Subject: Greeter robot for bank lobbies

Hello,

We fit out bank branches and need a greeter robot for their lobbies. It is a wheeled figure of adult height with a head that turns and nods, two arms and hands. It drives up to visitors, talks, shows a menu, points the way and hands over a leaflet. We expect to take 60 a year and aim at a cost of €15,000 each, with the first year's tooling included. Its colours are white and blue.

It works on polished indoor floors and on entrance ramps of 1:12, at 0.5 m/s or more. With its arms down it must pass between queue barriers 700 mm apart, and turn on the spot within an 800 mm circle. Please stay below 1.8 m and 85 kg, as two people load it into a van. It must run 10 hours on a charge and recharge overnight from the 24 V, 8 A chargers in our branches.

The touch screen should measure at least 11 inches and lie wholly between 0.8 and 1.3 m above the floor. Each hand carries 0.2 kg and reaches at least 0.5 m from the shoulder.

Visitors will push and lean on it: up to 100 N on the head or screen and 200 N on the body. Nothing may break, and it should not fall over. If it touches a leg, drive power must be cut without waiting for software. We don't want gaps that trap fingers, or cables on show. It will be assessed to ISO 13482.

If power fails, the arms must not drop and the robot must not roll down a ramp, yet staff must be able to push it aside. A technician should be able to change the battery in the branch with hand tools.

Regards

**Design reasoning**

## What ramp, visitors and working day ask

The design mass is 65 kg, but adding up the parts gives about 73.5 kg. I use the heavier figure for driving.

- **Ramp:** 73.5 × 9.81 × 0.083 = 60 N, or 3.0 N m at each 200 mm wheel.
- **Level arm with leaflet:** about 8 N m at the shoulder and 1.6 N m at the elbow (estimates, to be tested).
- **Push on the body:** 200 N at 1.03 m gives 174 N m at the column's foot, 0.16 m up. Post rows 110 mm apart share it as 174 / (2 × 0.11) = 790 N a post, which an M8 screw holds: one of class 8.8 bears about 21 kN.
- **Working day:** a 24 V, 55 Ah pack stores 1,320 Wh. The robot draws 95 W on average. The pack's 77 lithium-ion cells, 22 mm thick and 70 mm high, stand 7 by 11 on 154 × 242 mm of the 310 × 160 mm case. They weigh 5.4 of its 6.4 kg.

## Choices at the brief's limits

| Question | Chosen | Alternative, and why it loses |
|---|---|---|
| Wheels on a ramp | Four unsprung swivel castors; both drives on one sprung plate | Rigid drives: at the ramp's foot, castors trailing outward span 460 mm and leave the wheels 460/4/12 = 9.6 mm in the air |
| Shoulder motors | Side by side, 54 mm off the shaft | In line with the shafts: two 160 mm motors need 320 mm where 204 mm is free; width grows from 602 to 718 mm, over the 700 limit |
| Large shells | Vacuum-formed ABS | Injection moulding: a large tool for each shell, spread over 60 robots, works against €15,000. Printing: half a front skirt fills a 27 litre box |
| Hands | Three-digit claw, one linear servo | A motor for each finger: more cost and wiring for a 0.2 kg leaflet |

## A narrow base that keeps its grip

The wheels stand on the centre line of the base, so the robot turns about its middle. The swing plate trails from two bronze bushes 110 mm ahead of the axle. Two springs (54 N each, 203 mm behind the pivot) and the drives' weight press the wheels down with 2 × 54 × 203/110 + 105, or about 300 N. At the ramp's foot an estimated 235 N remains, so 60 N of pull needs a friction of 0.26. The wheels can drop about 10.5 mm. Upward, rubber buffers stop the plate after 1 mm, so the tyres support the robot sideways.

A 5 mm steel chassis plate carries two 12 mm drive walls. They bridge the gearmotors and hold the column: four 30 mm slotted posts under an 8 mm shoulder plate.

## Axes that hold, yet yield to a hand

| Axis | Needs, N m | Rated / peak | Brake |
|---|---|---|---|
| Wheel | 3.0 | 8 / 16 | 5 |
| Shoulder pitch | 8 | 14 / 28 | 11.6 |
| Shoulder roll | 8 | 12 / 25 | 12 |
| Arm twist, elbow | 1.6 | 4 / 9 | 2.5 |
| Wrist | carries no weight | 1.2 / 2.5 | none |
| Neck yaw | carries no weight | 3 / 6 | none |
| Nod | to be tested | 2 / 3 | 1.25 |

A pushed arm slips its shoulder brakes at about 25 N at the wrist (12 N m / 0.49 m).

Shoulder pitch and neck yaw share one bearing unit: a hollow shaft in two 6805 bearings, turned through an 18:54 gear pair of module 1.5. Peak tooth load is 28 / 0.0405 / cos 20° = 736 N, and the gearmotor's bearing takes 900 N. An arm at roll's peak bends the shaft with about 31 N m, or 1,550 N on each bearing at 20 mm spacing. With pitch at peak too, the gear adds 736 × 33.5 / 20 = 1,230 N to the outer one, up to about 2,780 N in all. A 6805 carries about 2,600 N at rest, so the drives must be kept from peaking together, or the bearings set further apart. Pins stop these joints 4° past their range, so nobody can wind up the leads.

Roll, elbow and nod use forks. A hollow actuator fills one cheek and an idler bearing floats 0.5 mm each way in the other, so tolerances don't load it. The neck takes the elbow's fork.

In the claw, 70 N on the rack gives 70 × 10 / 2 / 72 = 4.9 N on each side of the grip. At a friction of 0.3, two sides hold 2.9 N against the leaflet's 2 N.

## Leads inside the joints

One chain of bus leads runs down each arm, from actuator to actuator. The bores on its way are at least 13 mm and pass its 12.3 mm plugs. Nylon liners keep it off the metal in shafts, idlers and fork roots.

## Sixty robots: processes and their demands

| Pieces | Material | Process and shape |
|---|---|---|
| Chassis, castor, column and swing plates, drive brackets | Steel S235, 5–6 mm | Laser cut, some folded; powder coated |
| Battery tray and strap, bearing retainers | Steel DC01, 2 mm | Laser cut, folded where needed; zinc plated |
| Posts; link tubes | 6063-T6 | Sawn profile and 40 × 3 square tube |
| Ribs, deck, brackets | 5052-H32, 4 mm | Laser cut, folded; one bend radius of 4 mm |
| Housings, hubs, fork roots | 6061-T6 | Milled |
| Fork cheeks | 6061-T6, 6 mm | Laser cut, then bored |
| Shafts, gears, pinions, idlers | Steel C45 | Turned; teeth hobbed, bearing seats ground |
| Claw racks, push rods | Stainless 303 | Turned |
| Base, skirt, waist, torso, chest | ABS, 4 mm wall | Vacuum formed, routed; 1.5° of draft |
| Arm covers, helmet, collar, hands | PA12, mostly 2.5 mm | Sintered from powder, painted |
| Visor | Acrylic, 3 mm | Vacuum formed |

Motors, actuators, sensors, wheels, castors, screen and computer are bought.

## Stopping without software

Stop button and bumper each open a two-channel safety relay, which drops two contactors in series. The power-off brakes then close. The bumper is 8 mm thick. At 0.04 m/s, switching takes 2 mm, 60 ms of delay 2.4 mm and braking 1 mm: 5.4 mm in all. So scanner and sonars must slow the robot before it touches anybody. From full speed it would travel 38 mm during the delay alone. So a safety-rated scanner and speed monitor must cut the wheels' power if it nears anybody too fast, and give it back once the way is clear, as nobody stands by to reset the relay. How such a scanner fits the 39 mm slot under the skirt, and how it switches the wheels alone, has still to be worked out.

A release button opens the wheel brakes while held. A tenth of the charge is kept for it.

## Building it and reaching the battery

The chassis comes first, with drives and castors, then column, ribs and boards, shoulder frame, screen, battery and plinth halves. Wiring is tested before the shells above them close. Head and arms follow. For a new battery, the plinth halves come off sideways after two screws each. Two thumb screws free the strap, and the pack is lifted over a low lip and drawn out forward. Computer, motion board and fan sit behind a door in the back.

## Check against the brief

| Target | Verdict |
|---|---|
| 700 mm barriers; 800 mm circle | Met as drawn: 602 mm over the shoulders; about 692 mm over the bumper's corners. To be checked for the larger base and bumper, whose castors need nearly the whole circle to swivel |
| Below 1.8 m | Met: 1,617 mm |
| Below 85 kg | To be weighed: 65 kg planned, 73.5 kg summed. The larger base comes on top, and ballast may only fill what is left up to 84 kg |
| 0.5 m/s | Met in the open: 60 rpm gives 0.63 m/s. In reverse and within 0.5 m of anything it sees, it is held to 0.1 m/s, and within 0.15 m to 0.04 m/s. So it is **missed between the barriers**, where the bumper has 123 mm a side; there, only what stands in its path may slow it, at a speed to be agreed with the buyer |
| 1:12 ramp | Met on torque: 3.0 of 8 N m, or 3.4 at 84 kg. To be tested: the foot leaves only 0.9 mm of wheel drop to spare, and at the top the robot rocks over its drive wheels |
| 10 hours | Met: 55 × 24 × 0.9 / 95 = 12.5 h with the reserve kept, where 40 Ah would give 9.1 h. The day takes 95 × 10 / 0.9 / 24 = 44 Ah of the 55: a fifth is for ageing and the heavier robot |
| Overnight charge, 24 V, 8 A | Met: 55 / 8 = 6.9 h, plus the final taper. To be checked: the chargers may not go above the pack's 29.4 V |
| Screen | Met: 12.1 inch, window from 903 to 1,161 mm |
| 0.5 m reach, 0.2 kg | Reach met: 590 mm. Grip met, as worked above, for a leaflet that hangs from the tips; to be tested for one held out level by its edge, which can tilt |
| Pushes: nothing breaks | To be tested. 100 N on the head, 1.5 m up, turns the nod with 100 × 0.075 = 7.5 N m against its brake's 1.25, so the nod needs a stop past its range, which isn't in the model yet |
| Pushes: stays upright | **Missed:** sideways it tips at 84–95 N on the head (mass × 9.81 × 0.197 / 1.5). Forward it starts to rock at about 45 N. A larger base or ballast would help; I kept the base small and light. It must grow and take ballast, as 200 N on the body tips the robot too: at 84 kg that asks for 200 × 1.03 / (84 × 9.81) = 0.25 m from the centre of mass to every tipping edge, while the 0.286 m needed at 73.5 kg would overrun the 800 mm circle once the castors have room to swivel. At the shoulders, 1.27 m up, 200 N asks for 200 × 1.27 / (84 × 9.81) = 0.31 m, which won't fit either, so the height of that push must be settled with the buyer. Springs and wheel drop then need new sums, as they lessen the hold ahead and behind |
| Power cut on touching a leg | Met at the bumper, though a soft stop depends on the slow approach. **Missed at the arms:** hanging beside the base, they reach up to 74 mm further out and have no such switch. The bumper must reach past them, over 227 + 74 = 301 mm from the middle, and no lowered arm may swing out beyond it while the robot drives |
| No finger traps | **Missed at the neck:** armpit gap 25 mm and a 3 N switch strip in the elbow, but the collar gap closes to about 5 mm at full nod and turn. A soft bellows must cover it and slide round on the collar, as the head turns 60° each way; its drag and folded height are to be tested |
| No visible cables | Met: a guard on each shoulder root hides the bus leads in the armpit, where one would show from below. It ends 3 mm from the arm, too close for a finger. A lip on the covers would narrow the gap left for fingers |
| Power failure | Met for arms and ramp. **Missed for pushing:** it needs the reserve charge, so a sprung lever must open both wheel brakes by hand if the pack fails. How it reaches them has to be worked out, as the motors swing and stand only 16 mm apart |
| Battery change | Met: hand tools only |
| Greeting; white and blue | Met as drawn: loudspeaker, touch screen, arms that lift to point, a head that turns 60° and nods 15° each way, white and blue shells. The software isn't part of the model |
| ISO 13482 | Not shown: the misses above stand against it, and its risk assessment has to be worked out |
| €15,000 | Not costed; formed shells, shared bearing units and forks, and the one-servo claw serve it, while the safety-rated scanner adds to it. Parts, labour and tooling spread over 60 robots must be summed before release |

One more weak spot is a stop on the brakes. With the centre of mass an estimated 562 mm up and 8 mm ahead of the axle, it gives 100 N × 0.562 m = 56 N m, against 73.5 × 9.81 × 0.166 − 300 × 0.174 = 67 N m at which the robot starts to rock forward. At 65 kg that margin is gone, so braking needs an early test. The larger base must win it back.

## Too easily toppled for a lobby

The changes asked for above aren't yet in the model that follows. All of them hold up its release.

design.py (build123d, millimetres) builds the pieces and their assembly, and ends with product, the parts list, where each made piece names the folder of its shop programs. Its other words: bodies: what moves as one, the first standing still; joins: how the copies of a body hold; rolls: how it runs on the floor; cables: drawn only; order: each copy with the way it comes from, and how far; show: about six seconds of the product at work; along: threaded on before the wire is fixed; yearly: how many are made in a year; spec: the ratings, loads, sizes and flows of such a product; tools: tool points with their payload. Part 1 of 5:

FILE: design.py
"""Wheeled lobby greeter, 1617 high: formed shells on a four-post column, two five-axis arms with claws, a head that turns and nods."""
import functools
import math
from bisect import bisect
from itertools import accumulate

from build123d import *


# ================================================================ sizes
# ---- axes; angles count from the hanging arm
AXLE_Y, WHEEL_D = -25, 200
COLUMN_Y = 15  # column, shoulders and neck
SHOULDER_X, SHOULDER_Z = 238, 1268
UPPER_ARM, FOREARM = 290, 200
NOD_Z = 1425
SIDES = {"left": 1, "right": -1}
RANGES = {"shoulder pitch": (-30, 150), "shoulder roll": (0, 100), "arm twist": (-90, 90), "elbow": (0, 110), "wrist": (-90, 90), "claw": (-14, 25)}
NECK_RANGES = {"neck yaw": (-60, 60), "neck pitch": (-15, 15)}
POSE = {"left": {"shoulder pitch": 3, "shoulder roll": 10, "arm twist": -5, "elbow": 37, "wrist": 0, "claw": 0},
        "right": {"shoulder pitch": 88, "shoulder roll": 14, "arm twist": 15, "elbow": 77, "wrist": 0, "claw": -4}}

# ---- screw holes
PITCH = {3: 0.5, 4: 0.7, 5: 0.8, 6: 1, 8: 1.25}
CLEAR = {3: 3.4, 4: 4.5, 5: 5.5, 6: 6.6, 8: 9, 10: 10.5}
SINK = {3: 6.72, 4: 8.96, 5: 11.2}  # ISO 10642 heads
PILOT = 2.3  # for 2.9 tapping screws
LEAD_IN, SPACER_EDGE, EDGE_BREAK = 0.4, 0.2, 0.3
K6 = 0.01  # over the nominal size, where a bearing is pressed on
GRIND_RELIEF = (0.8, 0.2)  # width and depth, at the shoulder of a ground seat
DOWEL, DOWEL_SLOT = (4, 12), 1  # the second dowel of a pair enters a slot of its own width, so much longer than wide

# ---- chassis
CHASSIS_Z, CHASSIS_T = 55, 5
CHASSIS_TOP = CHASSIS_Z + CHASSIS_T
CASTOR_GRID, CASTOR_D, CASTOR_W, CASTOR_TRAIL, CASTOR_WELL = (268, 404), 75, 25, 28, 136
CASTOR_TOP, CASTOR_HOLES, CASTOR_PLATE, CASTOR_PLATE_Y = (60, 3.5), 46, (388, 104), -210
DRIVE_X, DRIVE_WALL, DRIVE_WALL_Y, DRIVE_SCREWS_Y = 126, (12, 95), (-88, 105), (-79, 36, 94)
GEARBOX_X, GEARBOX, GEARBOX_HOLES, GEARBOX_PILOT, WHEEL_MOTOR = 150, (80, 50), 66, 34, 92  # 80 mm square gearhead; motor with its brake
DRIVE_FOOT, DRIVE_SLOT = (90, 125, 160), (AXLE_Y - 45, AXLE_Y + 49)  # foot: its inner and outer edge and its length; slot: the room in which a gearmotor swings
DRIVE_FOOT_SCREWS, DRIVE_DOWELS = [(x, y) for x in (98, 116) for y in (-68, 68)], [(107, -53), (107, 53)]
WHEEL_X, WHEEL_W, TYRE_EDGE, WHEEL_HUB, AXLE_D, WHEEL_KEY = 160, 40, 3, 28, 15, (5, 20)
BATTERY, BATTERY_Y, BATTERY_SOCKET, TRAY_T, TRAY_LIPS, TRAY_SCREWS = (310, 160, 80), -175, (42, 64), 2, (10, 25), (161.5, -52)
STRAP_W, STRAP_SCREW, BATTERY_PAD, PAD_SQUEEZE = 26, 172, (40, 25, 5), 0.3
EARTH_SCREW, EARTH_LUG = (112, 78), (10, 0.8, 14)  # lug: ring, thickness, reach of its barrel
PILLAR_D, PILLAR_THREAD = 14, 13
TRAY_PILLARS, BASE_SCREWS = [(s * x, y) for s in (-1, 1) for x, y in ((52, -250), (184, -167))], [(-184, -218), (184, -218)]  # of the front castor plate
PLINTH_SCREWS_Y, PLINTH_SCREW_Z, PLINTH_BRACKET_W, PLINTH_FOOT = (-143, 93), 140, 24, (176, 188)
CONTACTOR, CONTACTORS, CONTACTOR_SCREWS, CONTACTOR_STUD = (50, 42, 58), [(82, 140), (82, 186)], [(-18, 0), (18, 0)], (11, 6, 10)  # stud: x, diameter, height
SAFETY_RELAY, SAFETY_RELAY_AT, SAFETY_RELAY_SCREWS = (100, 98, 22.5), (-52, 160), [(-40, 0), (40, 0)]

# ---- sprung swing plate under both drives
PIVOT_Y, PIVOT_Z, PIVOT_EAR, PIVOT_PLAY, NOSE_SCREW_Y = -135, 75, 24, 0.5, -114
PIVOT_BUSH = (8, 12, 12, 16, 2)  # ISO 2795: bore, outside, length, diameter and thickness of the flange
FIT_SCREW, PIVOT_SHANK, DROOP_SHANK = (8, 13, 5.5, 6, 11), 16, 30  # ISO 7379: shoulder, diameter and height of the head, thread and its length
PIVOT_X = DRIVE_X - PIVOT_BUSH[4] - PIVOT_PLAY
BUFFER, BUFFER_X, BUFFER_GAP, DROOP_Y, DROOP_SLOT = (20, 7), 103, 1, 40, (20, 10)
SWING_TOP = CHASSIS_Z - BUFFER_GAP - BUFFER[1]
SWING_Z = SWING_TOP - CHASSIS_T
SPRING_WIRE, SPRING_D, SPRING_COILS, SPRING_FREE, SPRING_FITTED = 2, 25, 12, 110, 62  # 1.1 N/mm, 54 N as fitted
SPRING_X, SPRING_Y, SPRING_ROOM, SPRING_SEAT, SPRING_TONGUE = DRIVE_X + DRIVE_WALL[0] / 2, 68, 34, (20, 6), (15, 8)

# ---- floor sensors: two look out through the scanner's slot and one under the tail
FLOOR_SENSOR, FLOOR_TILT, FLOOR_LENS, FLOOR_WINDOW = (16, 22), 35, 16, (32, 18)  # tilt: below level; lens: along the beam, from the window
FLOOR_HOLDER, FLOOR_FLANGE, FLOOR_SCREWS = (21, 16), (38, 4), [(-15, 26), (15, 26)]
FRONT_FLOOR, REAR_FLOOR_Y = (146, -229), 238

# ---- rubber blocks under the front edge
TOE_T, TOE_W, TOE_INSET, TOE_MIDDLE, TOE_GAP, TOE_END = 20, 14, 3, 130, 36, -240

# ---- column
COLUMN_PLATE_Z, COLUMN_PLATE_T = CHASSIS_TOP + DRIVE_WALL[1], 6
POST, POST_GRID, POST_SLOT = 30, (170, 110), (8.2, 2.2, 16, 5.2, 9)  # slot: mouth, lip, width, depth of the wide part, depth
POST_Z = (COLUMN_PLATE_Z + COLUMN_PLATE_T, 1207)
POST_CORE, POST_THREAD = 6.8, 22
POST_X, POST_FACE = POST_GRID[0] / 2, (POST_GRID[1] + POST) / 2
SHEET, BEND_R = 4, 4
RIB_TAB, RIB_SCREW = 28, 15  # from the posts' face toward the parting
RIB_PIN, PIN_HOLE = (4, 24), 4.2
# shell that it carries, side (-1 ahead), height of its middle, its own height, shell screws about that middle
RIBS = {"High skirt rib": ("skirt", -1, 440, 26, (0,)), "Power rib": ("skirt", 1, 357, 200, (-82, 82)),
        "Waist rib": ("waist", -1, 576, 100, (-36, 36)),
        "Low torso rib front": ("torso", -1, 672, 26, (0,)), "Low torso rib back": ("torso", 1, 672, 26, (0,)),
        "High torso rib front": ("torso", -1, 1177, 24, (0,)), "High torso rib back": ("torso", 1, 1177, 24, (0,))}
RACK_PANEL, RACK_SCREWS, RACK_UPPER, RACK_LOWER, COMPUTER_Z = (200, 200), 176, 42, -55, 830  # equipment on the power rib and the computer panel
VESA_75, VESA_100, FAN, FAN_HOLES = 75, 100, (60, 25), 50
BOARD, BOARD_HOLES, BOARD_T, BOARD_STANDOFF, STANDOFF_SEAT = (156, 104), [(x, y) for x in (-73, 0, 73) for y in (-47, 47)], 1.6, 14, 4.2
BOARD_Y = COLUMN_Y + POST_FACE + BOARD_STANDOFF + BOARD_T
RAIL_X, RAIL_PITCH = 62, 29
POWER_PLUGS = {"battery plus": (-60, 12), "battery minus": (-60, -2), "to contactors": (-43, 18), "from contactors": (-25, 12), "chassis": (-70, -24),
               "release": (-72, 35), "switch": (-60, 45), "charger": (-44, 46), "converter": (-28, 46), "link": (72, 14), "safety relay": (72, -2), "wheel bus": (72, -15),
               "right servos": (RAIL_X, RAIL_PITCH), "left servos": (RAIL_X, 0), "wheels": (RAIL_X, -RAIL_PITCH)}
WIRE_HOLES = {"battery plus": 4.4, "battery minus": 4.4, "to contactors": 4.4, "from contactors": 4.4, "chassis": 2.15}
SERVO_PORTS, PORT_PEGS = ("left pitch", "left arm", "neck", "right arm", "right pitch"), (1.7, 5, 3.25)  # pegs of a Nano-Fit socket: hole, pitch, from the edge
# x on the motion board, and its upper (1) or lower edge
MOTION_PLUGS = {"left pitch": (14, 1), "left arm": (26, 1), "neck": (38, 1), "right arm": (50, 1), "right pitch": (62, 1), "computer": (-30, 1), "face": (-54, 1),
                "left servos": (40, -1), "right servos": (59, -1), "fan": (-12, -1), "charger": (-35, -1), "link": (-48, -1), "sonars": (-63, -1)}
SCREEN, SCREEN_Y, SCREEN_BRACKET = (210, 276, 34), -110, (130, 80)  # 12.1 inch open-frame monitor; bracket's height and screw pitch
SCANNER_Y, SCANNER, SCANNER_HEAD, SCANNER_HOLES, DECK_FLANGE = -185, (60, 42), (42, 32), 46, 34
DECK_TAB, DECK_TAB_Y, DECK_SCREWS_Y, DECK_SCREW = 28, (-205, -73), (-192, -86), 18  # the tabs that carry the skirt
BEAM, BEAM_Y, BEAM_SCREWS, BEAM_POST_SCREWS = (80, 24), (-235, -25), [(116, y) for y in (-222, -150, -80)], 44
SPEAKER, SPEAKER_HOLES = (100, 92, 86), 70
COMPUTER, CONVERTER, WHEEL_DRIVER = (118, 112, 46), (96, 96, 30), (120, 70, 32)

# ---- bearing unit of shoulder pitch and neck yaw; z runs outward from the housing's inner face
MODULE, GEAR_TEETH, PINION_TEETH, BACKLASH, GEAR_W = 1.5, 54, 18, 0.1, 12
CENTRES = MODULE * (GEAR_TEETH + PINION_TEETH) / 2
B6805, B6803 = (25, 28.8, 37, 7), (17, 19.9, 26, 5)  # bore, inner ring, outside, width
HOUSING_T, HOUSING_LIP, LIP_BORE, HOUSING_X, HOUSING_Y = 30, 3, 33.5, (-32, 86), (-53, 30)
HOUSING_REBATE = (16, 3)  # width and depth; at the neck it clears the left shoulder's motor
BEARING_GAP, SPACER_BORE, SPACER_NECK = HOUSING_T - HOUSING_LIP - 2 * B6805[3], B6805[0] + 0.1, 1.5
FOOT_SCREWS, FOOT_DOWELS, NECK_SCREWS = (-22, 25, 72), (2, 48), [(x, y) for x in (-24, 26) for y in (-22, 22)]
RETAINER, RETAINER_CIRCLE, NECK_SPACER = (35, 54, 2), 46, (6, 10)  # the retainer's bore clears the lugs of the circlip
GEARHEAD_D, MOTOR_D, MOTOR_PILOT, MOTOR_CIRCLE, MOTOR_WALL, MOTOR_SHAFT = 52, 42, (32, 3), 40, 6, (12, 27)  # 52 mm planetary gearhead
GEARMOTORS, MOTOR_POCKET, MOTOR_SHAFT_HOLE, MOTOR_SOCKET = {"Pitch": (78, 160), "Yaw": (65, 93)}, GEARHEAD_D + 1, 20, 12  # length of the gearhead, and overall
GEAR_Z, GEAR_HUB, PINION_HUB = HOUSING_T + 1, (38, 4), (22, 8)
SHAFT_KEY, MOTOR_KEY = (6, 14, 3.5), (4, 16, 2.5)  # DIN 6885: width, length, depth in the shaft
GEAR_L, GEAR_BORE, GEAR_HOLES = GEAR_W + GEAR_HUB[1], B6805[0] + 0.03, (53, 13)  # lightening holes: circle, diameter
STOP_PIN, STOP_R, STOP_GROOVE, OVERRUN = (6, 18), 24.5, (6.6, 5.5), 4  # groove: width and depth; overrun: degrees from the end of a range to its stop
STOP_BORE, STOP_HOLES = STOP_PIN[0] + 0.05, (60, 120)  # in the gear; degrees from its keyway
# where the shaft's key points with its joint at 0, and the holes that take a stop pin; the neck's two shorten its travel in the same groove
STOP_SETTINGS = {"left": (180, STOP_HOLES[:1]), "right": (0, STOP_HOLES[1:]), "neck": (90, STOP_HOLES)}
KEY_Z, MOTOR_KEY_Z = GEAR_Z + GEAR_L / 2, MOTOR_SHAFT[1] - MOTOR_KEY[1] / 2 - 1
KEYWAY_TOP, PINION_KEYWAY_TOP = B6805[0] / 2 + SHAFT_KEY[0] - SHAFT_KEY[2] + 0.3, MOTOR_SHAFT[0] / 2 + MOTOR_KEY[0] - MOTOR_KEY[2] + 0.2
SHAFT_END, SHAFT_BORE, SHAFT_COLLAR, FLANGE, FLANGE_Z, FLANGE_CIRCLE = -5, 14, 32, (56, 6), 74, 44
CIRCLIP = (23.9, 28.6, 1.2)  # DIN 471 for a 25 shaft
SHOULDER_PLATE, SHOULDER_PLATE_T = (304, 158), 8
PLATE_TOP = POST_Z[1] + SHOULDER_PLATE_T
CHEST_BRACKET_Y, CHEST_BRACKET_W, CHEST_SCREWS_Z, CHEST_FOOT = 54, 22, (1236, 1316), (142, 5.5)
COLLAR_PILLARS, COLLAR_PILLAR_TOP = [(45, -35), (-45, 79)], 1338

# ---- arm joints
TUBE, TUBE_WALL = 40, 3
OUTPUT_L, OUTPUT_CIRCLE, SPIGOT, ACTUATOR_BORE = 10, 23, (16, 2.5), 13
# diameter and length behind the mounting face, bolt circle, number of M3 screws, diameter of the output
ACTUATORS = {"Roll": (62, 34, 66, 6, 46), "Elbow": (52, 28, 54, 6, 36), "Twist": (52, 53, 35, 4, 38), "Wrist": (50, 28, 35, 4, 32)}
NOSES, CASE_FLANGE = {"Roll": (56, 73), "Elbow": (44, 61)}, 8  # these two reach through their cheek: diameters of nose and flange
FORK, CHEEK_T = 24, 6  # FORK: half the gap between the cheeks
OUTPUT_X, HUB_FOOT, HUB_PLUG, HUB_SCREWS, HUB_WEB, HUB_GROOVE, HUB_CORNER, COUNTERBORE = -2, (-32, -38), -62, (-45, -56), 4, 14, 6, 8
NOSE_L = FORK + CHEEK_T - OUTPUT_X
IDLER_FLANGE, IDLER_SCREWS, IDLER_BORE, FLOAT = (36, 3), [(-14, 0), (14, 0)], 14, 0.5  # FLOAT: the bearing's room at each side in its cheek
SHOULDER_ROOT, SHOULDER_CHEEK, SHOULDER_CHEEK_SCREWS, SHOULDER_WINDOW = (-62, 10, 74), (42, 39), 26, (-44, 10, 22)
ROOT_Z, ROOT_W, ROOT_GROOVE, ELBOW_CHEEK, ELBOW_CHEEK_SCREWS, ELBOW_WINDOW = (37.5, 62), 44, (12, 54), (46, 32), (17.5, 41.3), 36
CHEEK_DOWEL, SHOULDER_DOWELS, ELBOW_DOWELS = (3, 10), 33, 10
BUS_D, ROOT_LEAD, SOCKET_X, GROOVE_LEAD = 4, 41, FORK + CHEEK_T + 16, -12  # the bus lead, its height in a root's groove, an actuator's sockets, its x in a link hub
SOCKET, SOCKET_PITCH, END_SOCKET = (7, 9, 4), 9, 28  # keyed six-pole bus socket; its plug is 12.3 across corners and passes every bore
TUBE_WINDOW, TUBE_WINDOW_Z = (22, 36), -118
# nylon tubes that keep the leads off bare metal: bore, outside, length
ELBOW_BUSH, SHOULDER_BUSH = [(ACTUATOR_BORE, SPIGOT[0] - 0.1, wall - SPIGOT[1]) for wall in (ROOT_Z[1] - ROOT_GROOVE[1], SHOULDER_ROOT[1])]
IDLER_LINER = (ACTUATOR_BORE, IDLER_BORE - 0.1, IDLER_FLANGE[1] + FORK - TUBE / 2 + CHEEK_T)
SHAFT_LINER = (ACTUATOR_BORE, SHAFT_BORE - 0.1, FLANGE_Z + SPIGOT[1] - SHAFT_END + 1)
PLUG, PLUG_BORE, PLUG_SCREW, PLUG_COVER_SCREWS = (33.8, 18, 6), 21, 11, [(-8, 5), (8, 5)]  # screws: above the tube's end
TWIST_BACK = -UPPER_ARM + ROOT_Z[1] + OUTPUT_L + ACTUATORS["Twist"][1]
PALM_Z = -FOREARM - 3
WRIST_BACK = PALM_Z + OUTPUT_L + ACTUATORS["Wrist"][1]
HEAD_TUBE, HEAD_SCREWS = 125, [(x, z) for x in (-10, 10) for z in (68, 113)]
CLAW_SERVO, CLAW_SERVO_Z, CLAW_SERVO_SCREWS, CLAW_ROD = (18, 25, 66), -66, (-90, -120), (6, 12)
CLAW_MODULE, CLAW_TEETH, CLAW_BACKLASH, RACK_R, RACK_SHANK = 1.25, 16, 0.3, 5, 5
RACK_Z, STUD, STUD_RELIEF = (-214, -231.5), 6, (2.3, 1.2)  # ends of the rack; M3 ends of its push rod
CLAW_R = CLAW_MODULE * CLAW_TEETH / 2
KNUCKLE_X, KNUCKLE_Z, KNUCKLE_PIN, KNURL = RACK_R + CLAW_R, -224, (4, 45), (4.1, 3.5)
CLAW_STOP, CLAW_CAM = (16, 6, 6), (13.5, 60, 195, 1)  # block under the palm: width, thickness, height; cam on a knuckle: radius, its two ends in degrees, relief in its notch
UNIT_X = SHOULDER_X + SHOULDER_ROOT[0] - FLANGE_Z
NECK_Z = NOD_Z - ROOT_Z[1] - FLANGE_Z

# ---- formed shells
SHELL, DRAFT, SEAM = 4, 1.5, 0.3  # wall as formed, from sheet of 5 to 8; draft from the parting; half the gap between two shells
STEP_Z, DECK_Z, SLOT_Z = 123, 213, 252
BAY_Z = STEP_Z - SHELL  # top of the castor plates
CASTOR_Z = BAY_Z - CHASSIS_T
# a plan is (half width, reach ahead, bulge, corner radius, reach behind, bulge, corner radius) about the axle
TRAY_PLAN, TRAY_EDGE = (219, 290, 5, 58, 290, 5, 58), 9
PLINTH_PLAN, PLINTH_EDGE = (209, 266, 36, 42, 266, 24, 42), 8
RISER_PLAN, RISER_EDGE = (202, 44, 0.5, 9, 258, 22, 36), 8
TRAY_LIFT = 1.2  # of its rim over the chassis, behind the bumper
TRAY_OPENING = [(168, -262), (168, -200), (205.5, -200), (205.5, 150), (168, 150), (168, 220)]  # one side
BUMPER_TOP, BUMPER_T, BUMPER_LEAD = 78, 8, (-30, 69, 6.5)  # lead: x, height and hole, at the back
ARCH_R, ARCH_Z, ARCH_X = 88, 111, 223
SEAM_STRIP = (11, 76, 1.5)
SKIRT_W, SKIRT_LEAN, SKIRT_TOP, SCOOP = 205, 3.5, 697, (161.5, 482, 36)  # scoop: half width, height of its sill, corner radius
# rows: height, curl of the side, reach from the parting, bulge, corner radius
SKIRT_FRONT = [(235, 0, 298, 42, 36), (320, 0, 298, 42, 35), (397, 0, 297, 42, 34), (411, 0, 285, 43, 33), (482, 0, 181, 50, 27), (550, 0, 146, 50, 22), (672, 0, 108, 46, 18), (712, 9, 98, 44, 18)]
SKIRT_BACK = [(235, 0, 217, 22, 36), (320, 0, 210, 22, 35), (400, 0, 195, 22, 34), (482, 0, 137, 24, 28), (550, 0, 118, 24, 22), (672, 0, 101, 22, 18), (712, 9, 96, 21, 18)]
WAIST_Z, WAIST_W, WAIST_CURL = (462, 700), 160, (24, 7)
WAIST_FRONT, WAIST_BACK = (172, 40, 30), (129, 18, 34)  # reach, bulge, corner radius
TORSO_Y, TORSO_Z, TORSO_W = -25, (655, 1190), (143, 153)  # its parting
TORSO_FRONT, TORSO_BACK = (98, 45, 12), (152, 15, 26)
PANEL_W, PANEL_Y, PANEL_R, PANEL_EDGE = (135, 144), -140, 265, 11
PANEL_SPRING, PANEL_APEX, PANEL_CORNER, PANEL_LAP = 1207, 1239, 17, 7
WINDOW, WINDOW_Z = (187, 258), 1032
CHEST_Z, CHEST_W, CHEST_LEAN, CHEST_EDGE, CHEST_TOP = 1163, 160, 3.5, 8, 1360
# rows: x, reach from the parting, radius over the top, how far the face falls back at the bottom
CHEST_FRONT = [(0, 148, 90, 8), (90, 139, 81, 10), (180, 110, 56, 14)]
CHEST_BACK = [(0, 122, 75, 0), (90, 119, 71, 0), (180, 108, 58, 0)]
COLLAR_TIP, COLLAR_TIP_R, COLLAR_SLOPE, COLLAR_BACK_Z = 1255, 24, 37, 1332
COLLAR_HOLE, COLLAR_WELL = FLANGE[0] + 2, [(0, 1345), (60, 1345), (84, 1352), (116, 1368)]  # radius and height of the dish under the nodding head
SHAFT_HOLE = 36
SONAR_D, SONAR_PITCH, SONAR_Z, SONAR_X, SIDE_SONAR_Y, CHEST_SONAR_Z = 16, 26, 347, 158, -87, 720
GRILLE_Z, GRILLE_PITCH, GRILLE_D, GRILLE_RINGS = 576, 15, 9, 3
LENS_Y, LENS_Z, LENS_D, LENS_L, MIC_Y, MIC_Z, MIC_D, MIC_L = -127, 1304, 29, 28, -131, 1255, 9.7, 7
REAR_SONAR_X = 135
CONTROL_D, STOP_Z, RESET_Z, RELEASE_Z, SWITCH_Z, SOCKET_Z, VENT = 22, 1100, 1035, 985, 640, 530, (7, 10)  # vent: its holes and their pitch; all on the back
HATCH, DOOR, DOOR_SCREWS, INSERT = (212, 214), (232, 250, 3), (160, 232), (3, 4, 4)  # insert: thread, outside, length; all behind the computer panel
DOOR_HOLE = 3.6  # ISO 273 coarse for M3, as the screws stand far apart
STOP_HEAD, SWITCH_HEAD, SOCKET_HEAD = [(15, 9), (9, 9), (9, 14), (20, 16), (20, 22), (12, 27)], [(15, 6), (11, 6), (10, 18)], [(15, 3), (10, 3), (10, 9), (8, 9), (8, 1)]
RESET_HEAD = [(15, 4), (11, 4), (11, 7)]

# ---- printed covers
WALL, BOSS_D, HEAD_HOLE, BOSS_FLOOR = 2.5, 9.6, 6.2, 3
# rows: x, front, back, bottom, top, fullness above and below, height of the widest line
HEAD_ROWS = [(0, -106, 142, 1367, 1617, 2.1, 2.5, 1482), (35, -102, 138, 1368, 1611, 2.1, 2.5, 1482), (70, -88, 124, 1373, 1592, 2.1, 2.5, 1480), (100, -63, 104, 1387, 1561, 2.1, 2.4, 1477),
             (118, -32, 84, 1414, 1531, 2, 2.1, 1474), (133, -13, 70, 1430, 1514, 2, 2, 1472), (151, -4, 62, 1439, 1505, 2, 2, 1472)]
EAR_Y, EAR_Z, EAR_X, EAR_R = 29, 1472, HEAD_ROWS[-1][0], 25
VISOR_TOP, VISOR_BOTTOM, VISOR_CORNERS, VISOR_BACK, VISOR_T = 1549, 1383, ((104, 1514), (100, 1418)), -39, 3
BROW, BROW_LENS = (40, 1562, 1611), (15, 1579, -76)  # the triangle on the forehead: half width, base, apex; its lens: diameter, z, y
BROW_END, CHIN_Z, MASK_LIP = -30, 1440, 2  # the brow plate ends square under its apex; top of the thick chin; lip along the mask's lower edge
HELMET_SCREWS = [(x, z) for s in (-1, 1) for x, z in ((s * 62, 1572), (s * 88, 1402))]
NECK_HOLE = (104, 96, 28)
FACE_Y, FACE_Z, FACE_BOARD, FACE_BOARD_HOLES, FACE_BOARD_Y, FACE_SHEET = -79, 1465, (120, 100), (110, 70), -67, (96, 92, 2)
FACE_PLUG, SONAR_BACK = (0, 43), (SHELL + 3.5, 8)
EYE, EYE_SIZE, PUPIL, NOSE = (27, 1471), (19, 26), 7, (1447, 9)
EYEBROW, MOUTH, STROKE = ((14, 1496), (28, 1501), (43, 1494)), ((-21, 1435), (0, 1427), (21, 1435)), 7
SHOULDER_ROWS = [(-62, -73, 73, -68, 68, 3.4, 5, 0), (-15, -73, 73, -65, 66, 3.4, 5, 0), (20, -72, 72, -55, 56, 3.3, 4.6, 0), (42, -66, 66, -40, 41, 3, 3.6, 0),
                 (56, -54, 54, -23, 24, 2.8, 3, 0), (63, -42, 42, -9, 9, 2.6, 2.6, 0)]
SHOULDER_SCREWS, SHOULDER_TIE = [(-52, z) for z in (-36, 0, 36)], (2, 45)
SHOULDER_PEAK = [(-64, 70), (28, 66), (28, 63), (8, 54), (-64, 54)]  # the roof over the arm's slot runs on where the cheeks round off
SHOULDER_GUARD, SHOULDER_GUARD_SCREWS = (47, 35, 36, 23, -10.5), [(-5, 30), (5, 30)]  # guard: width, radius round the arm's crown, top of its flange, top and bottom of its channel
TONGUE, TONGUE_HOLE = 23, NOSES["Roll"][0] + 2  # half width of a link's cover inside its fork
ARM_CROWN, ARM_WAIST = 32, (27, -45, -66)  # waist: half width, its end, the end of its flare; it leaves 25 for a finger in the armpit
ARM_SECTION, ARM_NECK, ARM_SCREW = (75, 78, 27), (62, 88), (0, -74)
ELBOW_W, ELBOW_R, ELBOW_TOP, ELBOW_CORNERS, ELBOW_EDGE = 126, 41, 49, (28, 19), 17
ELBOW_SCREWS, GUARD_R, GUARD_SCREW = [(-27, 23), (27, 23)], 37, (-11, -20)
CROOK_STRIP, CROOK_REACH, CROOK_GAP, CROOK_LEAD, CROOK_SOCKET = (44, 7, 4), 40, 1, 1.5, 35  # switch strip on the bridge's lip; its reach along the bent forearm; its socket's angle
FOREARM_SECTION, FOREARM_NECK, FOREARM_RAMP, FOREARM_START = (74, 68, 25), (48, 70), (24, 56, 82), 30
FOREARM_SCREWS, FOREARM_TIES = [(-8, -66), (8, -66)], [(x, z) for x in (-28.5, 28.5) for z in (-82, -184)]
TIE_WINDOW = (4.6, 4.5)  # opens the lower ties' wells where they meet the room of the wrist's actuator
LINE, SHOULDER_LINE, ARM_LINE, ELBOW_LINE, CUFF_LINE = (1, 0.8), 54, 13, 50, -190  # width and depth of the lines round caps and cuff and along the upper arm; the caps are printed with their covers
PALM_DOTS = (3, 8, 9)  # two screw heads on each cheek of the palm: diameter, pitch, below the wrist; printed as dimples
PALM, FINGER_W, FINGER_Y = (54, 7), 11.5, 12.75
# a finger from its knuckle: joints of its three phalanges with their half thickness; it is printed in one piece
FINGER = [(0, 0, 6), (18, -7, 7.5), (24, -41, 7), (4, -72, 4)]


# ================================================================ helpers
ON_FLOOR, HANGING = (Align.CENTER, Align.CENTER, Align.MIN), (Align.CENTER, Align.CENTER, Align.MAX)


def sin(a):
    return math.sin(math.radians(a))


def cos(a):
    return math.cos(math.radians(a))


def tan(a):
    return math.tan(math.radians(a))


def grid(wide, high=None, x=0, y=0):
    """The four corners of a rectangle."""
    return [(x + i * wide / 2, y + k * (high or wide) / 2) for i in (-1, 1) for k in (-1, 1)]


def ring(circle, count=4, start=45, x=0):
    """Places on a bolt circle."""
    return [(x + circle / 2 * cos(start + 360 * k / count), circle / 2 * sin(start + 360 * k / count)) for k in range(count)]


def top(z):
    return Plane.XY.offset(z)


def under(z):
    """A face that looks down; its y runs against the piece's."""
    return Plane((0, 0, z), x_dir=(1, 0, 0), z_dir=(0, 0, -1))


def flipped(spots):
    return [(x, -y) for x, y in spots]


def facing(origin, normal):
    """An upright or leaning face; its y points up."""
    return Plane(origin, x_dir=Vector(0, 0, 1).cross(Vector(normal)).normalized(), z_dir=normal)


def holes(plane, spots, d, depth, mode=Mode.SUBTRACT):
    """Round holes into a face of the part being built; with Mode.ADD, bosses."""
    with Locations(plane), Locations(*spots):
        Cylinder(d / 2, depth, align=HANGING, mode=mode)


def sunk_holes(plane, spots, size, depth, clear=None):
    """Countersunk clearance holes."""
    with Locations(plane), Locations(*spots):
        CounterSinkHole((clear or CLEAR[size]) / 2, SINK[size] / 2, depth, 90)


def hole_and_slot(plane, spots, d, depth):
    """For a pair of dowels: a reamed hole sets the piece, and a slot in line with it stops its turning and takes up the scatter of their distance."""
    (x, y), (u, v) = spots
    holes(plane, [(x, y)], d, depth)
    with BuildSketch(plane, mode=Mode.PRIVATE) as slot, Locations((u, v)):
        SlotCenterToCenter(DOWEL_SLOT, d, math.degrees(math.atan2(v - y, u - x)))
    extrude(slot.sketch, -depth, mode=Mode.SUBTRACT)


def blind_holes(plane, spots, d, depth):
    """Drilled holes that end in the drill's point."""
    holes(plane, spots, d, depth)
    with Locations(plane.offset(-depth)), Locations(*spots):
        Cone(0, d / 2, d / 2 / tan(59), align=HANGING, mode=Mode.SUBTRACT)


def blind_threads(plane, spots, size, depth):
    """Tapped holes, drilled three pitches deeper."""
    holes(plane, spots, size, depth)
    blind_holes(plane, spots, round(size - PITCH[size] + 0.001, 1), depth + 3 * PITCH[size])


def slab(x=(-999, 999), y=(-999, 999), z=(-999, 1999)):
    """A block between limits."""
    return Solid.make_box(x[1] - x[0], y[1] - y[0], z[1] - z[0], Plane(origin=(x[0], y[0], z[0])))


def prism(outline, plane, start, end):
    """An outline drawn on a plane, run from start to end along its normal."""
    return Solid.extrude(plane.offset(start) * outline, plane.z_dir * (end - start))


def rounded(points, radii=()):
    """A polygon with its corners rounded."""
    outline = Face(Wire.make_polygon(points))
    for point, radius in zip(points, radii):
        if radius:
            outline = outline.fillet_2d(radius, [outline.vertices().sort_by_distance((*point, 0))[0]])
    return outline


def symmetric(points):
    """One side of an outline and its mirror image."""
    return points + [(-u, v) for u, v in points[::-1]]


def bent(points, thickness=SHEET, radius=BEND_R):
    """The section of a bent strip: the points run along one face, and the metal lies to their left."""
    spots = [Vector(*p) for p in points]
    lefts = [Vector(0, 0, 1).cross(b - a).normalized() for a, b in zip(spots, spots[1:])]
    pairs = list(zip(lefts[:1] + lefts, lefts + lefts[-1:]))
    other = [p + (a + b) * (thickness / (1 + a.dot(b))) for p, (a, b) in zip(spots, pairs)]
    turns = [a.cross(b).Z for a, b in pairs]
    near = [0 if abs(t) < 1e-6 else radius + thickness * (t > 0) for t in turns]
    far = [0 if abs(t) < 1e-6 else radius + thickness * (t < 0) for t in turns]
    return rounded([(p.X, p.Y) for p in spots + other[::-1]], near + far[::-1])


def turned(profile):
    """A solid of revolution about Z from (radius, z) points."""
    return Solid.revolve(Plane.XZ * rounded(profile), 360, Axis.Z)


def sleeve(inner, outer, length, edge=0.0):
    with BuildPart() as part:
        with BuildSketch():
            Circle(outer / 2)
            Circle(inner / 2, mode=Mode.SUBTRACT)
        extrude(amount=length)
        if edge:
            chamfer(part.edges().filter_by(GeomType.CIRCLE), edge)
    return part.part


def gear_outline(module, teeth, backlash):
    """Involute teeth of 20 degrees, the first on +X."""
    pitch_r = module * teeth / 2
    base, tip, root = pitch_r * cos(20), pitch_r + module, pitch_r - 1.25 * module
    involute = lambda r: math.degrees(math.tan(math.acos(base / r)) - math.acos(base / r)) if r > base else 0
    half = lambda r: 90 / teeth - math.degrees(backlash / 2 / pitch_r) + involute(pitch_r) - involute(r)
    start = max(base, root)
    radii = (start, start + 0.4 * (tip - start), tip)
    spot = lambda r, a: Vector(r * cos(a), r * sin(a))
    edges = []
    for k in range(teeth):
        a, b = 360 * k / teeth, 360 * (k + 1) / teeth
        edges += [Edge.make_three_point_arc(*(spot(r, a - half(r)) for r in radii)), Edge.make_three_point_arc(spot(tip, a - half(tip)), spot(tip, a), spot(tip, a + half(tip))),
                  Edge.make_three_point_arc(*(spot(r, a + half(r)) for r in radii[::-1]))]
        if start > root:
            edges += [Edge.make_line(spot(start, a + half(start)), spot(root, a + half(start) + 1)), Edge.make_line(spot(root, b - half(start) - 1), spot(start, b - half(start)))]
        ease = 1 if start > root else 0
        edges.append(Edge.make_three_point_arc(spot(root, a + half(start) + ease), spot(root, (a + b) / 2), spot(root, b - half(start) - ease)))
    return Face(Wire(edges))


def face_radius(half, bulge):
    return (half ** 2 + bulge ** 2) / (2 * bulge)


def nose(half, reach, bulge, corner, way, draft=0.0, past=0.0):
    """The edges of one end of a plan: straight sides, round corners, and a bulged face toward way * y."""
    big = face_radius(half, bulge)
    lean, start = tan(draft), half - corner / cos(draft)
    a, b, c = 1 + lean ** 2, -2 * (start * lean + reach - big), start ** 2 + (reach - big) ** 2 - (big - corner) ** 2
    v = (-b + math.sqrt(b * b - 4 * a * c)) / (2 * a)
    hub = Vector(start - lean * v, v)
    out, side = (hub - Vector(0, reach - big)).normalized(), Vector(cos(draft), sin(draft))
    spots = [Vector(half + lean * past, -past), hub + side * corner, hub + (side + out).normalized() * corner, hub + out * corner]
    p, q = ([Vector(-way * s * t.X, way * t.Y) for t in spots] for s in (-1, 1))
    return [Edge.make_line(p[0], p[1]), Edge.make_three_point_arc(*p[1:]), Edge.make_three_point_arc(p[3], (0, way * reach), q[3]),
            Edge.make_three_point_arc(*q[:0:-1]), Edge.make_line(q[1], q[0])]


def shrunk(half, reach, bulge, corner, inset):
    """The sizes of a nose that lies inside another by the same gap all round."""
    big = face_radius(half, bulge) - inset
    return half - inset, reach - inset, big - math.sqrt(big ** 2 - (half - inset) ** 2), corner - inset


def plan(z, sizes, inset=0.0):
    """A whole plan at height z, about the axle."""
    front, back = nose(*shrunk(*sizes[:4], inset), -1), nose(*shrunk(sizes[0], *sizes[4:], inset), 1)
    edges = [*front[1:4], Edge.make_line(front[3] @ 1, back[1] @ 0), *back[1:4], Edge.make_line(back[3] @ 1, front[1] @ 0)]
    return Pos(0, AXLE_Y, z) * Face(Wire(edges))


def half_plan(z, y, sizes, way, inset=0.0, past=12):
    """The plan of a front (way -1) or back shell at height z; it runs on past its parting at y."""
    edges = nose(*shrunk(*sizes, inset), way, DRAFT, past)
    return Pos(0, y, z) * Face(Wire([*edges, Edge.make_line(edges[-1] @ 1, edges[0] @ 0)]))


def even(rows, count):
    """Rows at even steps, on curves that pass through the given ones and never overshoot them."""
    steps = [math.hypot(b[0] - a[0], max(abs(v - u) for u, v in zip(a[1:], b[1:]))) for a, b in zip(rows, rows[1:])]
    rates = [[(v - u) / h for u, v in zip(a, b)] for a, b, h in zip(rows, rows[1:], steps)]
    slopes = [rates[0], *([2 * p * q / (p + q) if p * q > 0 else 0 for p, q in zip(a, b)] for a, b in zip(rates, rates[1:])), rates[-1]]
    out = []
    for i in range(count):
        s, k = i * sum(steps) / (count - 1), 0
        while k < len(steps) - 1 and s > steps[k]:
            s, k = s - steps[k], k + 1
        t, h = s / steps[k], steps[k]
        out.append([(1 + 2 * t) * (1 - t) ** 2 * a + t * (1 - t) ** 2 * h * p + t * t * (3 - 2 * t) * b + t * t * (t - 1) * h * q
                    for a, b, p, q in zip(rows[k], rows[k + 1], slopes[k], slopes[k + 1])])
    return out


def eroded(fine, at, column, way, wall):
    """Where one side of the rows lies at a station once a wall is taken off it; way is 1 for a side that faces plus."""
    if not wall:
        return min(fine, key=lambda r: abs(r[0] - at))[column]
    return way * min(way * r[column] - math.sqrt(wall ** 2 - (r[0] - at) ** 2) for r in fine if abs(r[0] - at) < wall)


def oval(x, y0, y1, z0, z1, above, below, mid):
    """A section across X: a fullness of 2 is an ellipse, 6 nearly square."""
    y, half, points = (y0 + y1) / 2, (y1 - y0) / 2, []
    for high, power, way in ((z1 - mid, above, 1), (z0 - mid, below, -1)):
        turns = [k * math.pi / 200 for k in range(201)]
        fine = [(y + way * half * math.copysign(abs(math.cos(t)) ** (2 / power), math.cos(t)), mid + high * abs(math.sin(t)) ** (2 / power)) for t in turns]
        run = [0, *accumulate(math.dist(a, b) for a, b in zip(fine, fine[1:]))]
        spots = [(bisect(run, s := run[-1] * k / 12) - 1, s) for k in range(12)]
        points += [Vector(x, *(u + (v - u) * (s - run[i]) / (run[i + 1] - run[i]) for u, v in zip(fine[i], fine[i + 1]))) for i, s in spots]
    return Wire([Edge.make_spline(points[2:] + points[:2], periodic=True, parameters=list(range(25)))])


def ovals(rows, wall, count):
    """A smooth solid along X through rows of ovals, less a wall all round; a negative wall adds to it."""
    fine, out = even(rows, 40 * (count - 1) + 1), 1 if wall >= 0 else -1
    sections = [(r[0], *(eroded(fine, r[0], i, out * (-1) ** i, abs(wall)) for i in (1, 2, 3, 4)), *r[5:]) for r in fine[::40]]
    return Solid.make_loft([oval(*s) for s in sections if s[0] <= rows[-1][0] - wall or s[4] - s[3] > 30])


# ================================================================ skins: outer bodies, less an inset all round
def drafted(sizes, low, high, edge, inset):
    """A step of the base: its plan holds at low, and its top edge is rounded."""
    with BuildPart() as step:
        loft([plan(z, sizes, inset + (z - low) * tan(DRAFT)) for z in (low - 12, high - inset)], ruled=True)
        fillet(step.edges().group_by(Axis.Z)[-1], edge - inset)
    return step.part


@functools.cache
def tray_skin(inset):
    return drafted(TRAY_PLAN, CHASSIS_TOP, STEP_Z, TRAY_EDGE, inset)


@functools.cache
def plinth_skin(inset):
    with BuildPart() as skin:
        add(drafted(PLINTH_PLAN, STEP_Z - 20, DECK_Z, PLINTH_EDGE, inset))
        add(drafted((*RISER_PLAN[:3], RISER_PLAN[3] + 3, *RISER_PLAN[4:]), DECK_Z - 10, SLOT_Z, RISER_EDGE - 1, inset))
    return skin.part


def side_of(shell, z):
    """A shell's half width at its parting, at a height; the lean of its side; the y of its parting."""
    if shell == "skirt":
        return SKIRT_W - (z - DECK_Z) * tan(SKIRT_LEAN), -SKIRT_LEAN, COLUMN_Y
    if shell == "torso":
        rate = (TORSO_W[1] - TORSO_W[0]) / (TORSO_Z[1] - TORSO_Z[0])
        return TORSO_W[0] + rate * (z - TORSO_Z[0]), math.degrees(math.atan(rate)), TORSO_Y
    if shell == "chest":
        return CHEST_W + (z - CHEST_Z) * tan(CHEST_LEAN), CHEST_LEAN, COLUMN_Y
    return WAIST_W, 0, COLUMN_Y


def flank(shell, s, y, z):
    """The flat side of a shell at y and z, seen from outside; s is the sign of x."""
    half, lean, parting = side_of(shell, z)
    way = 1 if y > parting else -1
    return facing((s * (half - abs(y - parting) * tan(DRAFT)), y, z), Vector(s, way * tan(DRAFT), -tan(lean)).normalized())


@functools.cache
def skirt_rows(way):
    return [(z, side_of("skirt", z)[0] - curl, *rest) for z, curl, *rest in even(SKIRT_BACK if way > 0 else SKIRT_FRONT, 1801)]


@functools.cache
def skirt_skin(way, inset):
    fine, sections = skirt_rows(way), []
    for z, half, reach, bulge, corner in fine[::40]:
        w, r = (eroded(fine, z, i, 1, inset) for i in (1, 2))
        sections.append(half_plan(z, COLUMN_Y, (w, r, shrunk(half, reach, bulge, corner, inset)[2], corner - inset), way).outer_wire())
    return Solid.make_loft(sections)


def skirt_face(x, z, way=-1):
    """The front (way -1) or back of the skirt below its crease, seen from outside."""
    _, half, reach, bulge, _ = min(skirt_rows(way), key=lambda r: abs(r[0] - z))
    big = face_radius(half, bulge)
    return facing((x, COLUMN_Y + way * (reach - big + math.sqrt(big ** 2 - x ** 2)), z), (x / big, way * math.sqrt(1 - (x / big) ** 2), 0))


def scoop_outline():
    half, sill, corner = SCOOP
    return rounded([(-half, sill), (half, sill), (half, SKIRT_TOP + 30), (-half, SKIRT_TOP + 30)], (corner, corner))


@functools.cache
def waist_skin(way, inset):
    radius, over = WAIST_CURL
    low = WAIST_Z[0] - 15
    with BuildPart() as skin:
        extrude(half_plan(low, COLUMN_Y, (WAIST_W, *(WAIST_BACK if way > 0 else WAIST_FRONT)), way, inset), WAIST_Z[1] + over - inset - low, dir=(0, 0, 1))
        fillet(skin.edges().group_by(Axis.Z)[-1].sort_by(Axis.Y, reverse=way < 0)[1:], radius - inset)
    return skin.part


def panel_outline(inset):
    """The raised chest panel from the front: tapering sides under an arch."""
    with BuildSketch() as outline:
        with BuildLine():
            Polyline((PANEL_W[1], PANEL_SPRING), (PANEL_W[0], TORSO_Z[0] - 60), (-PANEL_W[0], TORSO_Z[0] - 60), (-PANEL_W[1], PANEL_SPRING))
            ThreePointArc((-PANEL_W[1], PANEL_SPRING), (0, PANEL_APEX), (PANEL_W[1], PANEL_SPRING))
        make_face()
        fillet(outline.vertices().group_by(Axis.Y)[-1], PANEL_CORNER)
        if inset:
            offset(amount=-inset, kind=Kind.INTERSECTION)
    return outline.face()


@functools.cache
def torso_skin(way, inset):
    low, high = TORSO_Z[0] - 15, PANEL_APEX + 25 if way < 0 else TORSO_Z[1] + 15
    with BuildPart() as skin:
        loft([half_plan(z, TORSO_Y, (side_of("torso", z)[0], *(TORSO_BACK if way > 0 else TORSO_FRONT)), way, inset) for z in (low, high)], ruled=True)
    if way > 0:
        return skin.part
    with BuildPart() as panel:
        root = 60
        loft([Plane.XZ.offset(y) * panel_outline(inset + (y - root) * tan(DRAFT)) for y in (root, 5 - PANEL_Y)], ruled=True)
        with Locations((0, PANEL_Y + PANEL_R, WINDOW_Z)):
            Cylinder(PANEL_R - inset, 1200, rotation=(0, 0, 90), mode=Mode.INTERSECT)
        fillet(panel.faces().sort_by(SortBy.AREA)[-2:].sort_by(Axis.Y)[0].edges().sort_by(Axis.Z)[1:], PANEL_EDGE - inset)
        add(slab(z=(low + 1, high)), mode=Mode.INTERSECT)
        add(skin.part)
    return panel.part


def torso_front_outline():
    """What is kept of the torso's front: a lap above the arch, and the sides up to the chest."""
    wide, step = TORSO_W[1] + 30, PANEL_W[1] + 2
    with BuildSketch() as outline:
        add(panel_outline(-PANEL_LAP))
        with Locations((0, WINDOW_Z)):
            Rectangle(2 * step, 1200, mode=Mode.INTERSECT)
        add(rounded(symmetric([(wide, TORSO_Z[1]), (wide, TORSO_Z[0] - 100)])))
        fillet([v for v in outline.vertices() if abs(v.Y - TORSO_Z[1]) < 0.01 and abs(v.X) < wide - 1], 8.5)
    return outline.face()


@functools.cache
def chest_skin(way, inset):
    rows = CHEST_BACK if way > 0 else CHEST_FRONT
    low, past, roof, sections = CHEST_Z - 15, 12, CHEST_TOP - inset, []
    for x, reach, radius, fall in [(-r[0], *r[1:]) for r in rows[:0:-1]] + rows:
        face = reach - inset * math.hypot(1, 2 * (rows[0][1] - reach) / x if x else 0)
        points = [(-past, low), (face - fall, low), (face + fall * radius / (CHEST_TOP - radius - low), roof - face * tan(DRAFT)), (-past, roof + past * tan(DRAFT))]
        sections.append(Plane.YZ.offset(x) * rounded([(COLUMN_Y + way * v, z) for v, z in points], (0, 0, radius - inset)))
    with BuildPart() as skin:
        loft(sections)
        for s in (1, -1):
            split(bisect_by=flank("chest", s, COLUMN_Y + way, CHEST_Z).offset(-inset), keep=Keep.BOTTOM)
        rims = [e for f in (skin.faces().sort_by(Axis.X)[k] for k in (0, -1)) for e in f.edges() if e.center().Z > low + 1 and way * (e.center().Y - COLUMN_Y) > 1 - past]
        fillet(rims, CHEST_EDGE - inset)
    return skin.part


def collar_outline(way, grow=0.0):
    """The V of the collar from the front, or its shallow notch from behind."""
    high, tip = CHEST_TOP + 30, COLLAR_TIP - grow / sin(COLLAR_SLOPE)
    wide = (high - tip) * tan(COLLAR_SLOPE)
    if way < 0:
        return rounded([(0, tip), (wide, high), (-wide, high)], (COLLAR_TIP_R + grow,))
    low = COLLAR_BACK_Z - grow
    foot = (low - tip) * tan(COLLAR_SLOPE)
    return rounded([(-foot, low), (foot, low), (wide, high), (-wide, high)], (COLLAR_TIP_R + grow,) * 2)


@functools.cache
def head_skin(inset):
    return ovals([(-r[0], *r[1:]) for r in HEAD_ROWS[:0:-1]] + HEAD_ROWS, inset, 33)


def visor_outline(grow):
    """Brow and chin lines of the visor, from the front; they run on past its sides."""
    (high_x, high_z), (low_x, low_z) = VISOR_CORNERS
    upper, lower = face_radius(high_x, VISOR_TOP - high_z), face_radius(low_x, low_z - VISOR_BOTTOM)
    with BuildSketch() as outline:
        with Locations((0, VISOR_TOP - upper)):
            Circle(upper + grow)
        with Locations((0, VISOR_BOTTOM + lower)):
            Circle(lower + grow, mode=Mode.INTERSECT)
    return outline.face()


def visor_zone(grow):
    return prism(visor_outline(grow), Plane.XZ, -VISOR_BACK - grow, 150)


def brow_zone(grow):
    half, base, apex = BROW
    corners = [(-half - 2.8 * grow, base - grow), (half + 2.8 * grow, base - grow), (0, apex + 1.6 * grow)]
    return prism(rounded(corners, (3, 3, 5)), Plane.XZ, -BROW_END - grow, 150)


@functools.cache
def shoulder_skin(inset):
    return ovals(SHOULDER_ROWS, inset, 16)

@functools.cache
def arm_skin(inset):
    wide, deep, corner = ARM_SECTION
    end, (waist, start, stop) = UPPER_ARM - ELBOW_TOP - 1, ARM_WAIST
    with BuildPart() as skin:
        with BuildSketch():
            RectangleRounded(wide - 2 * inset, deep - 2 * inset, corner - inset)
        extrude(amount=end + inset, both=True)
        side = [(TONGUE - inset, wide), (TONGUE - inset, -ARM_NECK[0] - inset / 3), (deep / 2 + 3 - inset, -ARM_NECK[1] - 5 - inset / 3), (deep, -ARM_NECK[1] - 30), (deep, -2 * end)]
        add(prism(rounded(symmetric(side)), Plane.YZ, -wide, wide), mode=Mode.INTERSECT)
        with BuildSketch(Plane.XZ):
            Circle(ARM_CROWN - inset)
            flare = [(waist - inset, start - inset / 4), (wide - waist - inset, 2 * stop - start - inset / 4)]
            add(rounded(symmetric([(waist - inset, 0), *flare, (flare[1][0], -2 * end)])))
        extrude(amount=deep, both=True, mode=Mode.INTERSECT)
    return skin.part


@functools.cache
def elbow_skin(inset):
    r, high = ELBOW_R - inset, ELBOW_TOP - inset
    with BuildPart() as skin:
        with BuildSketch(Plane.YZ) as side:
            with BuildLine():
                Polyline((r, 0), (r, high), (-r, high), (-r, 0))
                ThreePointArc((-r, 0), (0, -r), (r, 0))
            make_face()
            for end, corner in zip((0, -1), ELBOW_CORNERS):
                fillet(side.vertices().group_by(Axis.Y)[-1].sort_by(Axis.X)[end], corner - inset)
        extrude(amount=ELBOW_W / 2 - inset, both=True)
        fillet(skin.edges().group_by(Axis.X)[0] + skin.edges().group_by(Axis.X)[-1], ELBOW_EDGE - inset)
    return skin.part


@functools.cache
def forearm_skin(inset):
    wide, deep, corner = FOREARM_SECTION
    thin, start, end = FOREARM_RAMP
    with BuildPart() as skin:
        with BuildSketch(top(inset - FOREARM)):
            RectangleRounded(wide - 2 * inset, deep - 2 * inset, corner - inset)
        extrude(amount=FOREARM)
        fillet(skin.edges().group_by(Axis.Z)[0], 5 - inset)
        side = [(TONGUE - inset, 20), (TONGUE - inset, -FOREARM_NECK[0] - inset / 3), (wide / 2 + 3 - inset, -FOREARM_NECK[1] - 5 - inset / 3), (wide, -FOREARM_NECK[1] - 30), (wide, -2 * FOREARM)]
        add(prism(rounded(symmetric(side)), Plane.XZ, -deep, deep), mode=Mode.INTERSECT)
        ramp = [(inset - thin, 20), (inset - thin, -start - inset / 5), (inset + thin - deep, start - 2 * end - inset / 5), (-deep, start - 2 * end), (-deep, 20)]
        add(prism(rounded(ramp), Plane.YZ, -wide, wide), mode=Mode.SUBTRACT)
    return skin.part


# ================================================================ chassis
def castor_spots():
    """The two castors ahead, then the two behind."""
    return sorted(grid(*CASTOR_GRID, y=AXLE_Y), key=lambda spot: spot[1])


def half_turned(spots):
    """The same places at the other end of the base."""
    return [(-x, 2 * AXLE_Y - y) for x, y in spots]


def at_both_ends(spots):
    return spots + half_turned(spots)


def shifted(spots, x=0, y=0):
    return [(u + x, v + y) for u, v in spots]


def plinth_foot_spots():
    return [(s * x, y) for s in (-1, 1) for x in PLINTH_FOOT for y in PLINTH_SCREWS_Y]


def battery_screws(x, y=0):
    return [(-x, y), (x, y)]


def drive_wall_spots(*more):
    return [(s * (DRIVE_X + DRIVE_WALL[0] / 2), y) for s in (-1, 1) for y in (*DRIVE_SCREWS_Y, *more)]


def spring_spots(x=SPRING_X):
    return [(-x, SPRING_Y), (x, SPRING_Y)]


def floor_windows():
    """Where the floor sensors' beams enter the deck (right, left) and the chassis; each looks toward its plane's -y."""
    x, y = FRONT_FLOOR
    return [*(Plane((s * x, y, SLOT_Z + SHEET), x_dir=(1, 0, 0)) for s in (-1, 1)), Plane((0, REAR_FLOOR_Y, CHASSIS_TOP), x_dir=(-1, 0, 0))]


def floor_window(face, thick):
    """The window and the holder's two threads, in the plate being built."""
    with BuildSketch(face) as window, Locations((0, -2)):
        SlotOverall(*FLOOR_WINDOW, rotation=90)
    extrude(window.sketch, -thick, mode=Mode.SUBTRACT)
    holes(face, FLOOR_SCREWS, 3, thick)


def post_spots():
    return grid(*POST_GRID, y=COLUMN_Y)


def make_chassis_plate():
    """Motors, wheels, springs and the swing plate's ears come up through its windows."""
    with BuildPart() as plate:
        with BuildSketch():
            add(plan(0, TRAY_PLAN))
            with Locations(*[(s * (WHEEL_X + WHEEL_W / 2), AXLE_Y) for s in (-1, 1)]):
                RectangleRounded(WHEEL_W + 8, WHEEL_D + 4, 6, mode=Mode.SUBTRACT)
            with Locations(*[(s * (WHEEL_X / 2 + 5), sum(DRIVE_SLOT) / 2) for s in (-1, 1)]):
                RectangleRounded(WHEEL_X, DRIVE_SLOT[1] - DRIVE_SLOT[0], 3, mode=Mode.SUBTRACT)
            with Locations(*[(s * (PIVOT_X - CHASSIS_T / 2), PIVOT_Y) for s in (-1, 1)]):
                RectangleRounded(2 * CHASSIS_T, PIVOT_EAR + 10, 2, mode=Mode.SUBTRACT)
            with Locations(*spring_spots()):
                Circle(SPRING_ROOM / 2, mode=Mode.SUBTRACT)
            with Locations((0, DROOP_Y)):
                SlotOverall(*DROOP_SLOT, rotation=90, mode=Mode.SUBTRACT)
            with Locations(*castor_spots()):
                Circle(CASTOR_WELL / 2, mode=Mode.SUBTRACT)
            with Locations(*at_both_ends([(0, BATTERY_Y)])):  # lightening windows; cooling air enters by them
                RectangleRounded(96, 110, 20, mode=Mode.SUBTRACT)
        extrude(amount=CHASSIS_T)
        face = top(CHASSIS_T)
        holes(face, drive_wall_spots(NOSE_SCREW_Y), CLEAR[6], CHASSIS_T)
        holes(face, at_both_ends(TRAY_PILLARS), CLEAR[5], CHASSIS_T)
        holes(face, plinth_foot_spots(), 5, CHASSIS_T)
        floor_window(floor_windows()[-1].offset(-CHASSIS_Z), CHASSIS_T)
    return plate.part


def make_drive_wall():
    """Bridges a gearmotor and carries the column plate; its nose holds a pivot bush (12 H7), and a tongue centres the spring in its pocket. x runs along the robot, y up."""
    (thick, high), (front, back), (a, b) = DRIVE_WALL, DRIVE_WALL_Y, DRIVE_SLOT
    arch, roof = (WHEEL_D + GEARBOX[0]) / 2 + 3 - CHASSIS_TOP, SWING_TOP + SPRING_FITTED - CHASSIS_TOP
    pivot, room, tongue = PIVOT_Z - CHASSIS_TOP, SPRING_ROOM / 2, SPRING_TONGUE[0] / 2
    tip, pocket = PIVOT_Y - pivot, [(tongue, roof - SPRING_TONGUE[1]), (tongue, roof), (room, roof), (room, 0)]
    with BuildPart() as wall:
        with BuildSketch():
            add(rounded([(tip, 0), (a, 0), (a, arch), (b, arch), (b, 0), (back, 0), (back, high), (front, high), (front, 2 * pivot), (tip, 2 * pivot)], (2, 2, 6, 6, 2, 2, 2, 2, 8, 8)))
            add(rounded(shifted(symmetric(pocket), SPRING_Y), (2, 1, 3, 0, 0, 3, 1, 2)), mode=Mode.SUBTRACT)
        extrude(amount=thick)
        holes(top(thick), [(PIVOT_Y, pivot)], PIVOT_BUSH[1], thick)
        for y, way, screws in ((0, -1, (*DRIVE_SCREWS_Y, NOSE_SCREW_Y)), (high, 1, DRIVE_SCREWS_Y)):
            blind_threads(Plane((0, y, thick / 2), x_dir=(1, 0, 0), z_dir=(0, way, 0)), [(x, 0) for x in screws], 6, 14)
    return wall.part


def make_swing_plate():
    """Trails from its two ears and carries both drives, so that they sink into a hollow together but still steady the robot sideways."""
    thick, side, lug, ear = CHASSIS_T, DRIVE_FOOT[1], SPRING_D / 2 + 2, PIVOT_EAR / 2
    neck, step, face = PIVOT_X - 2 * thick, PIVOT_Y + ear + 8, top(SWING_TOP)
    outline = [(neck, PIVOT_Y), (neck, step), (side, step), (side, SPRING_Y - lug), (SPRING_X + lug, SPRING_Y - lug), (SPRING_X + lug, SPRING_Y + lug)]
    corners = (0, 3, 4, 4, 6, 6)
    with BuildPart() as plate:
        add(prism(bent([(-PIVOT_X, PIVOT_Z + ear), (-PIVOT_X, SWING_Z), (PIVOT_X, SWING_Z), (PIVOT_X, PIVOT_Z + ear)], thick, thick), Plane.XZ, -PIVOT_Y - ear, ear - PIVOT_Y))
        with BuildSketch(top(SWING_Z)):
            add(rounded(symmetric(outline), corners + corners[::-1]))
        extrude(amount=thick)
        for s in (-1, 1):
            holes(pivot_face(s), [(0, 0)], FIT_SCREW[3], thick)
        holes(face, at_both_ends(shifted(DRIVE_FOOT_SCREWS, y=AXLE_Y)), CLEAR[6], thick)
        holes(face, at_both_ends(shifted(DRIVE_DOWELS, y=AXLE_Y)), 4, thick)
        holes(face, [*spring_spots(), (0, DROOP_Y)], 6, thick)
    return plate.part


def pivot_face(s):
    """The outside of one of the swing plate's ears."""
    return facing((s * PIVOT_X, PIVOT_Y, PIVOT_Z), (s, 0, 0))


def swing_angle(y, z, level):
    """How far the swing plate turns until a point on it reaches a level."""
    back, up = y - PIVOT_Y, z - PIVOT_Z
    return round(math.degrees(math.asin((level - PIVOT_Z) / math.hypot(back, up)) - math.atan2(up, back)), 2)


def swing_range():
    """From the droop screw's head on the chassis to the buffers under it."""
    rim = math.sqrt(FIT_SCREW[1] ** 2 - DROOP_SLOT[1] ** 2) / 2
    return swing_angle(DROOP_Y + rim, SWING_TOP + DROOP_SHANK, CHASSIS_TOP), swing_angle(SPRING_Y + BUFFER[0] / 2, SWING_TOP + BUFFER[1], CHASSIS_Z)


def make_drive_spring():
    return sleeve(SPRING_D - 2 * SPRING_WIRE, SPRING_D, SPRING_FITTED)


def make_spring_seat():
    return sleeve(CLEAR[6], *SPRING_SEAT)
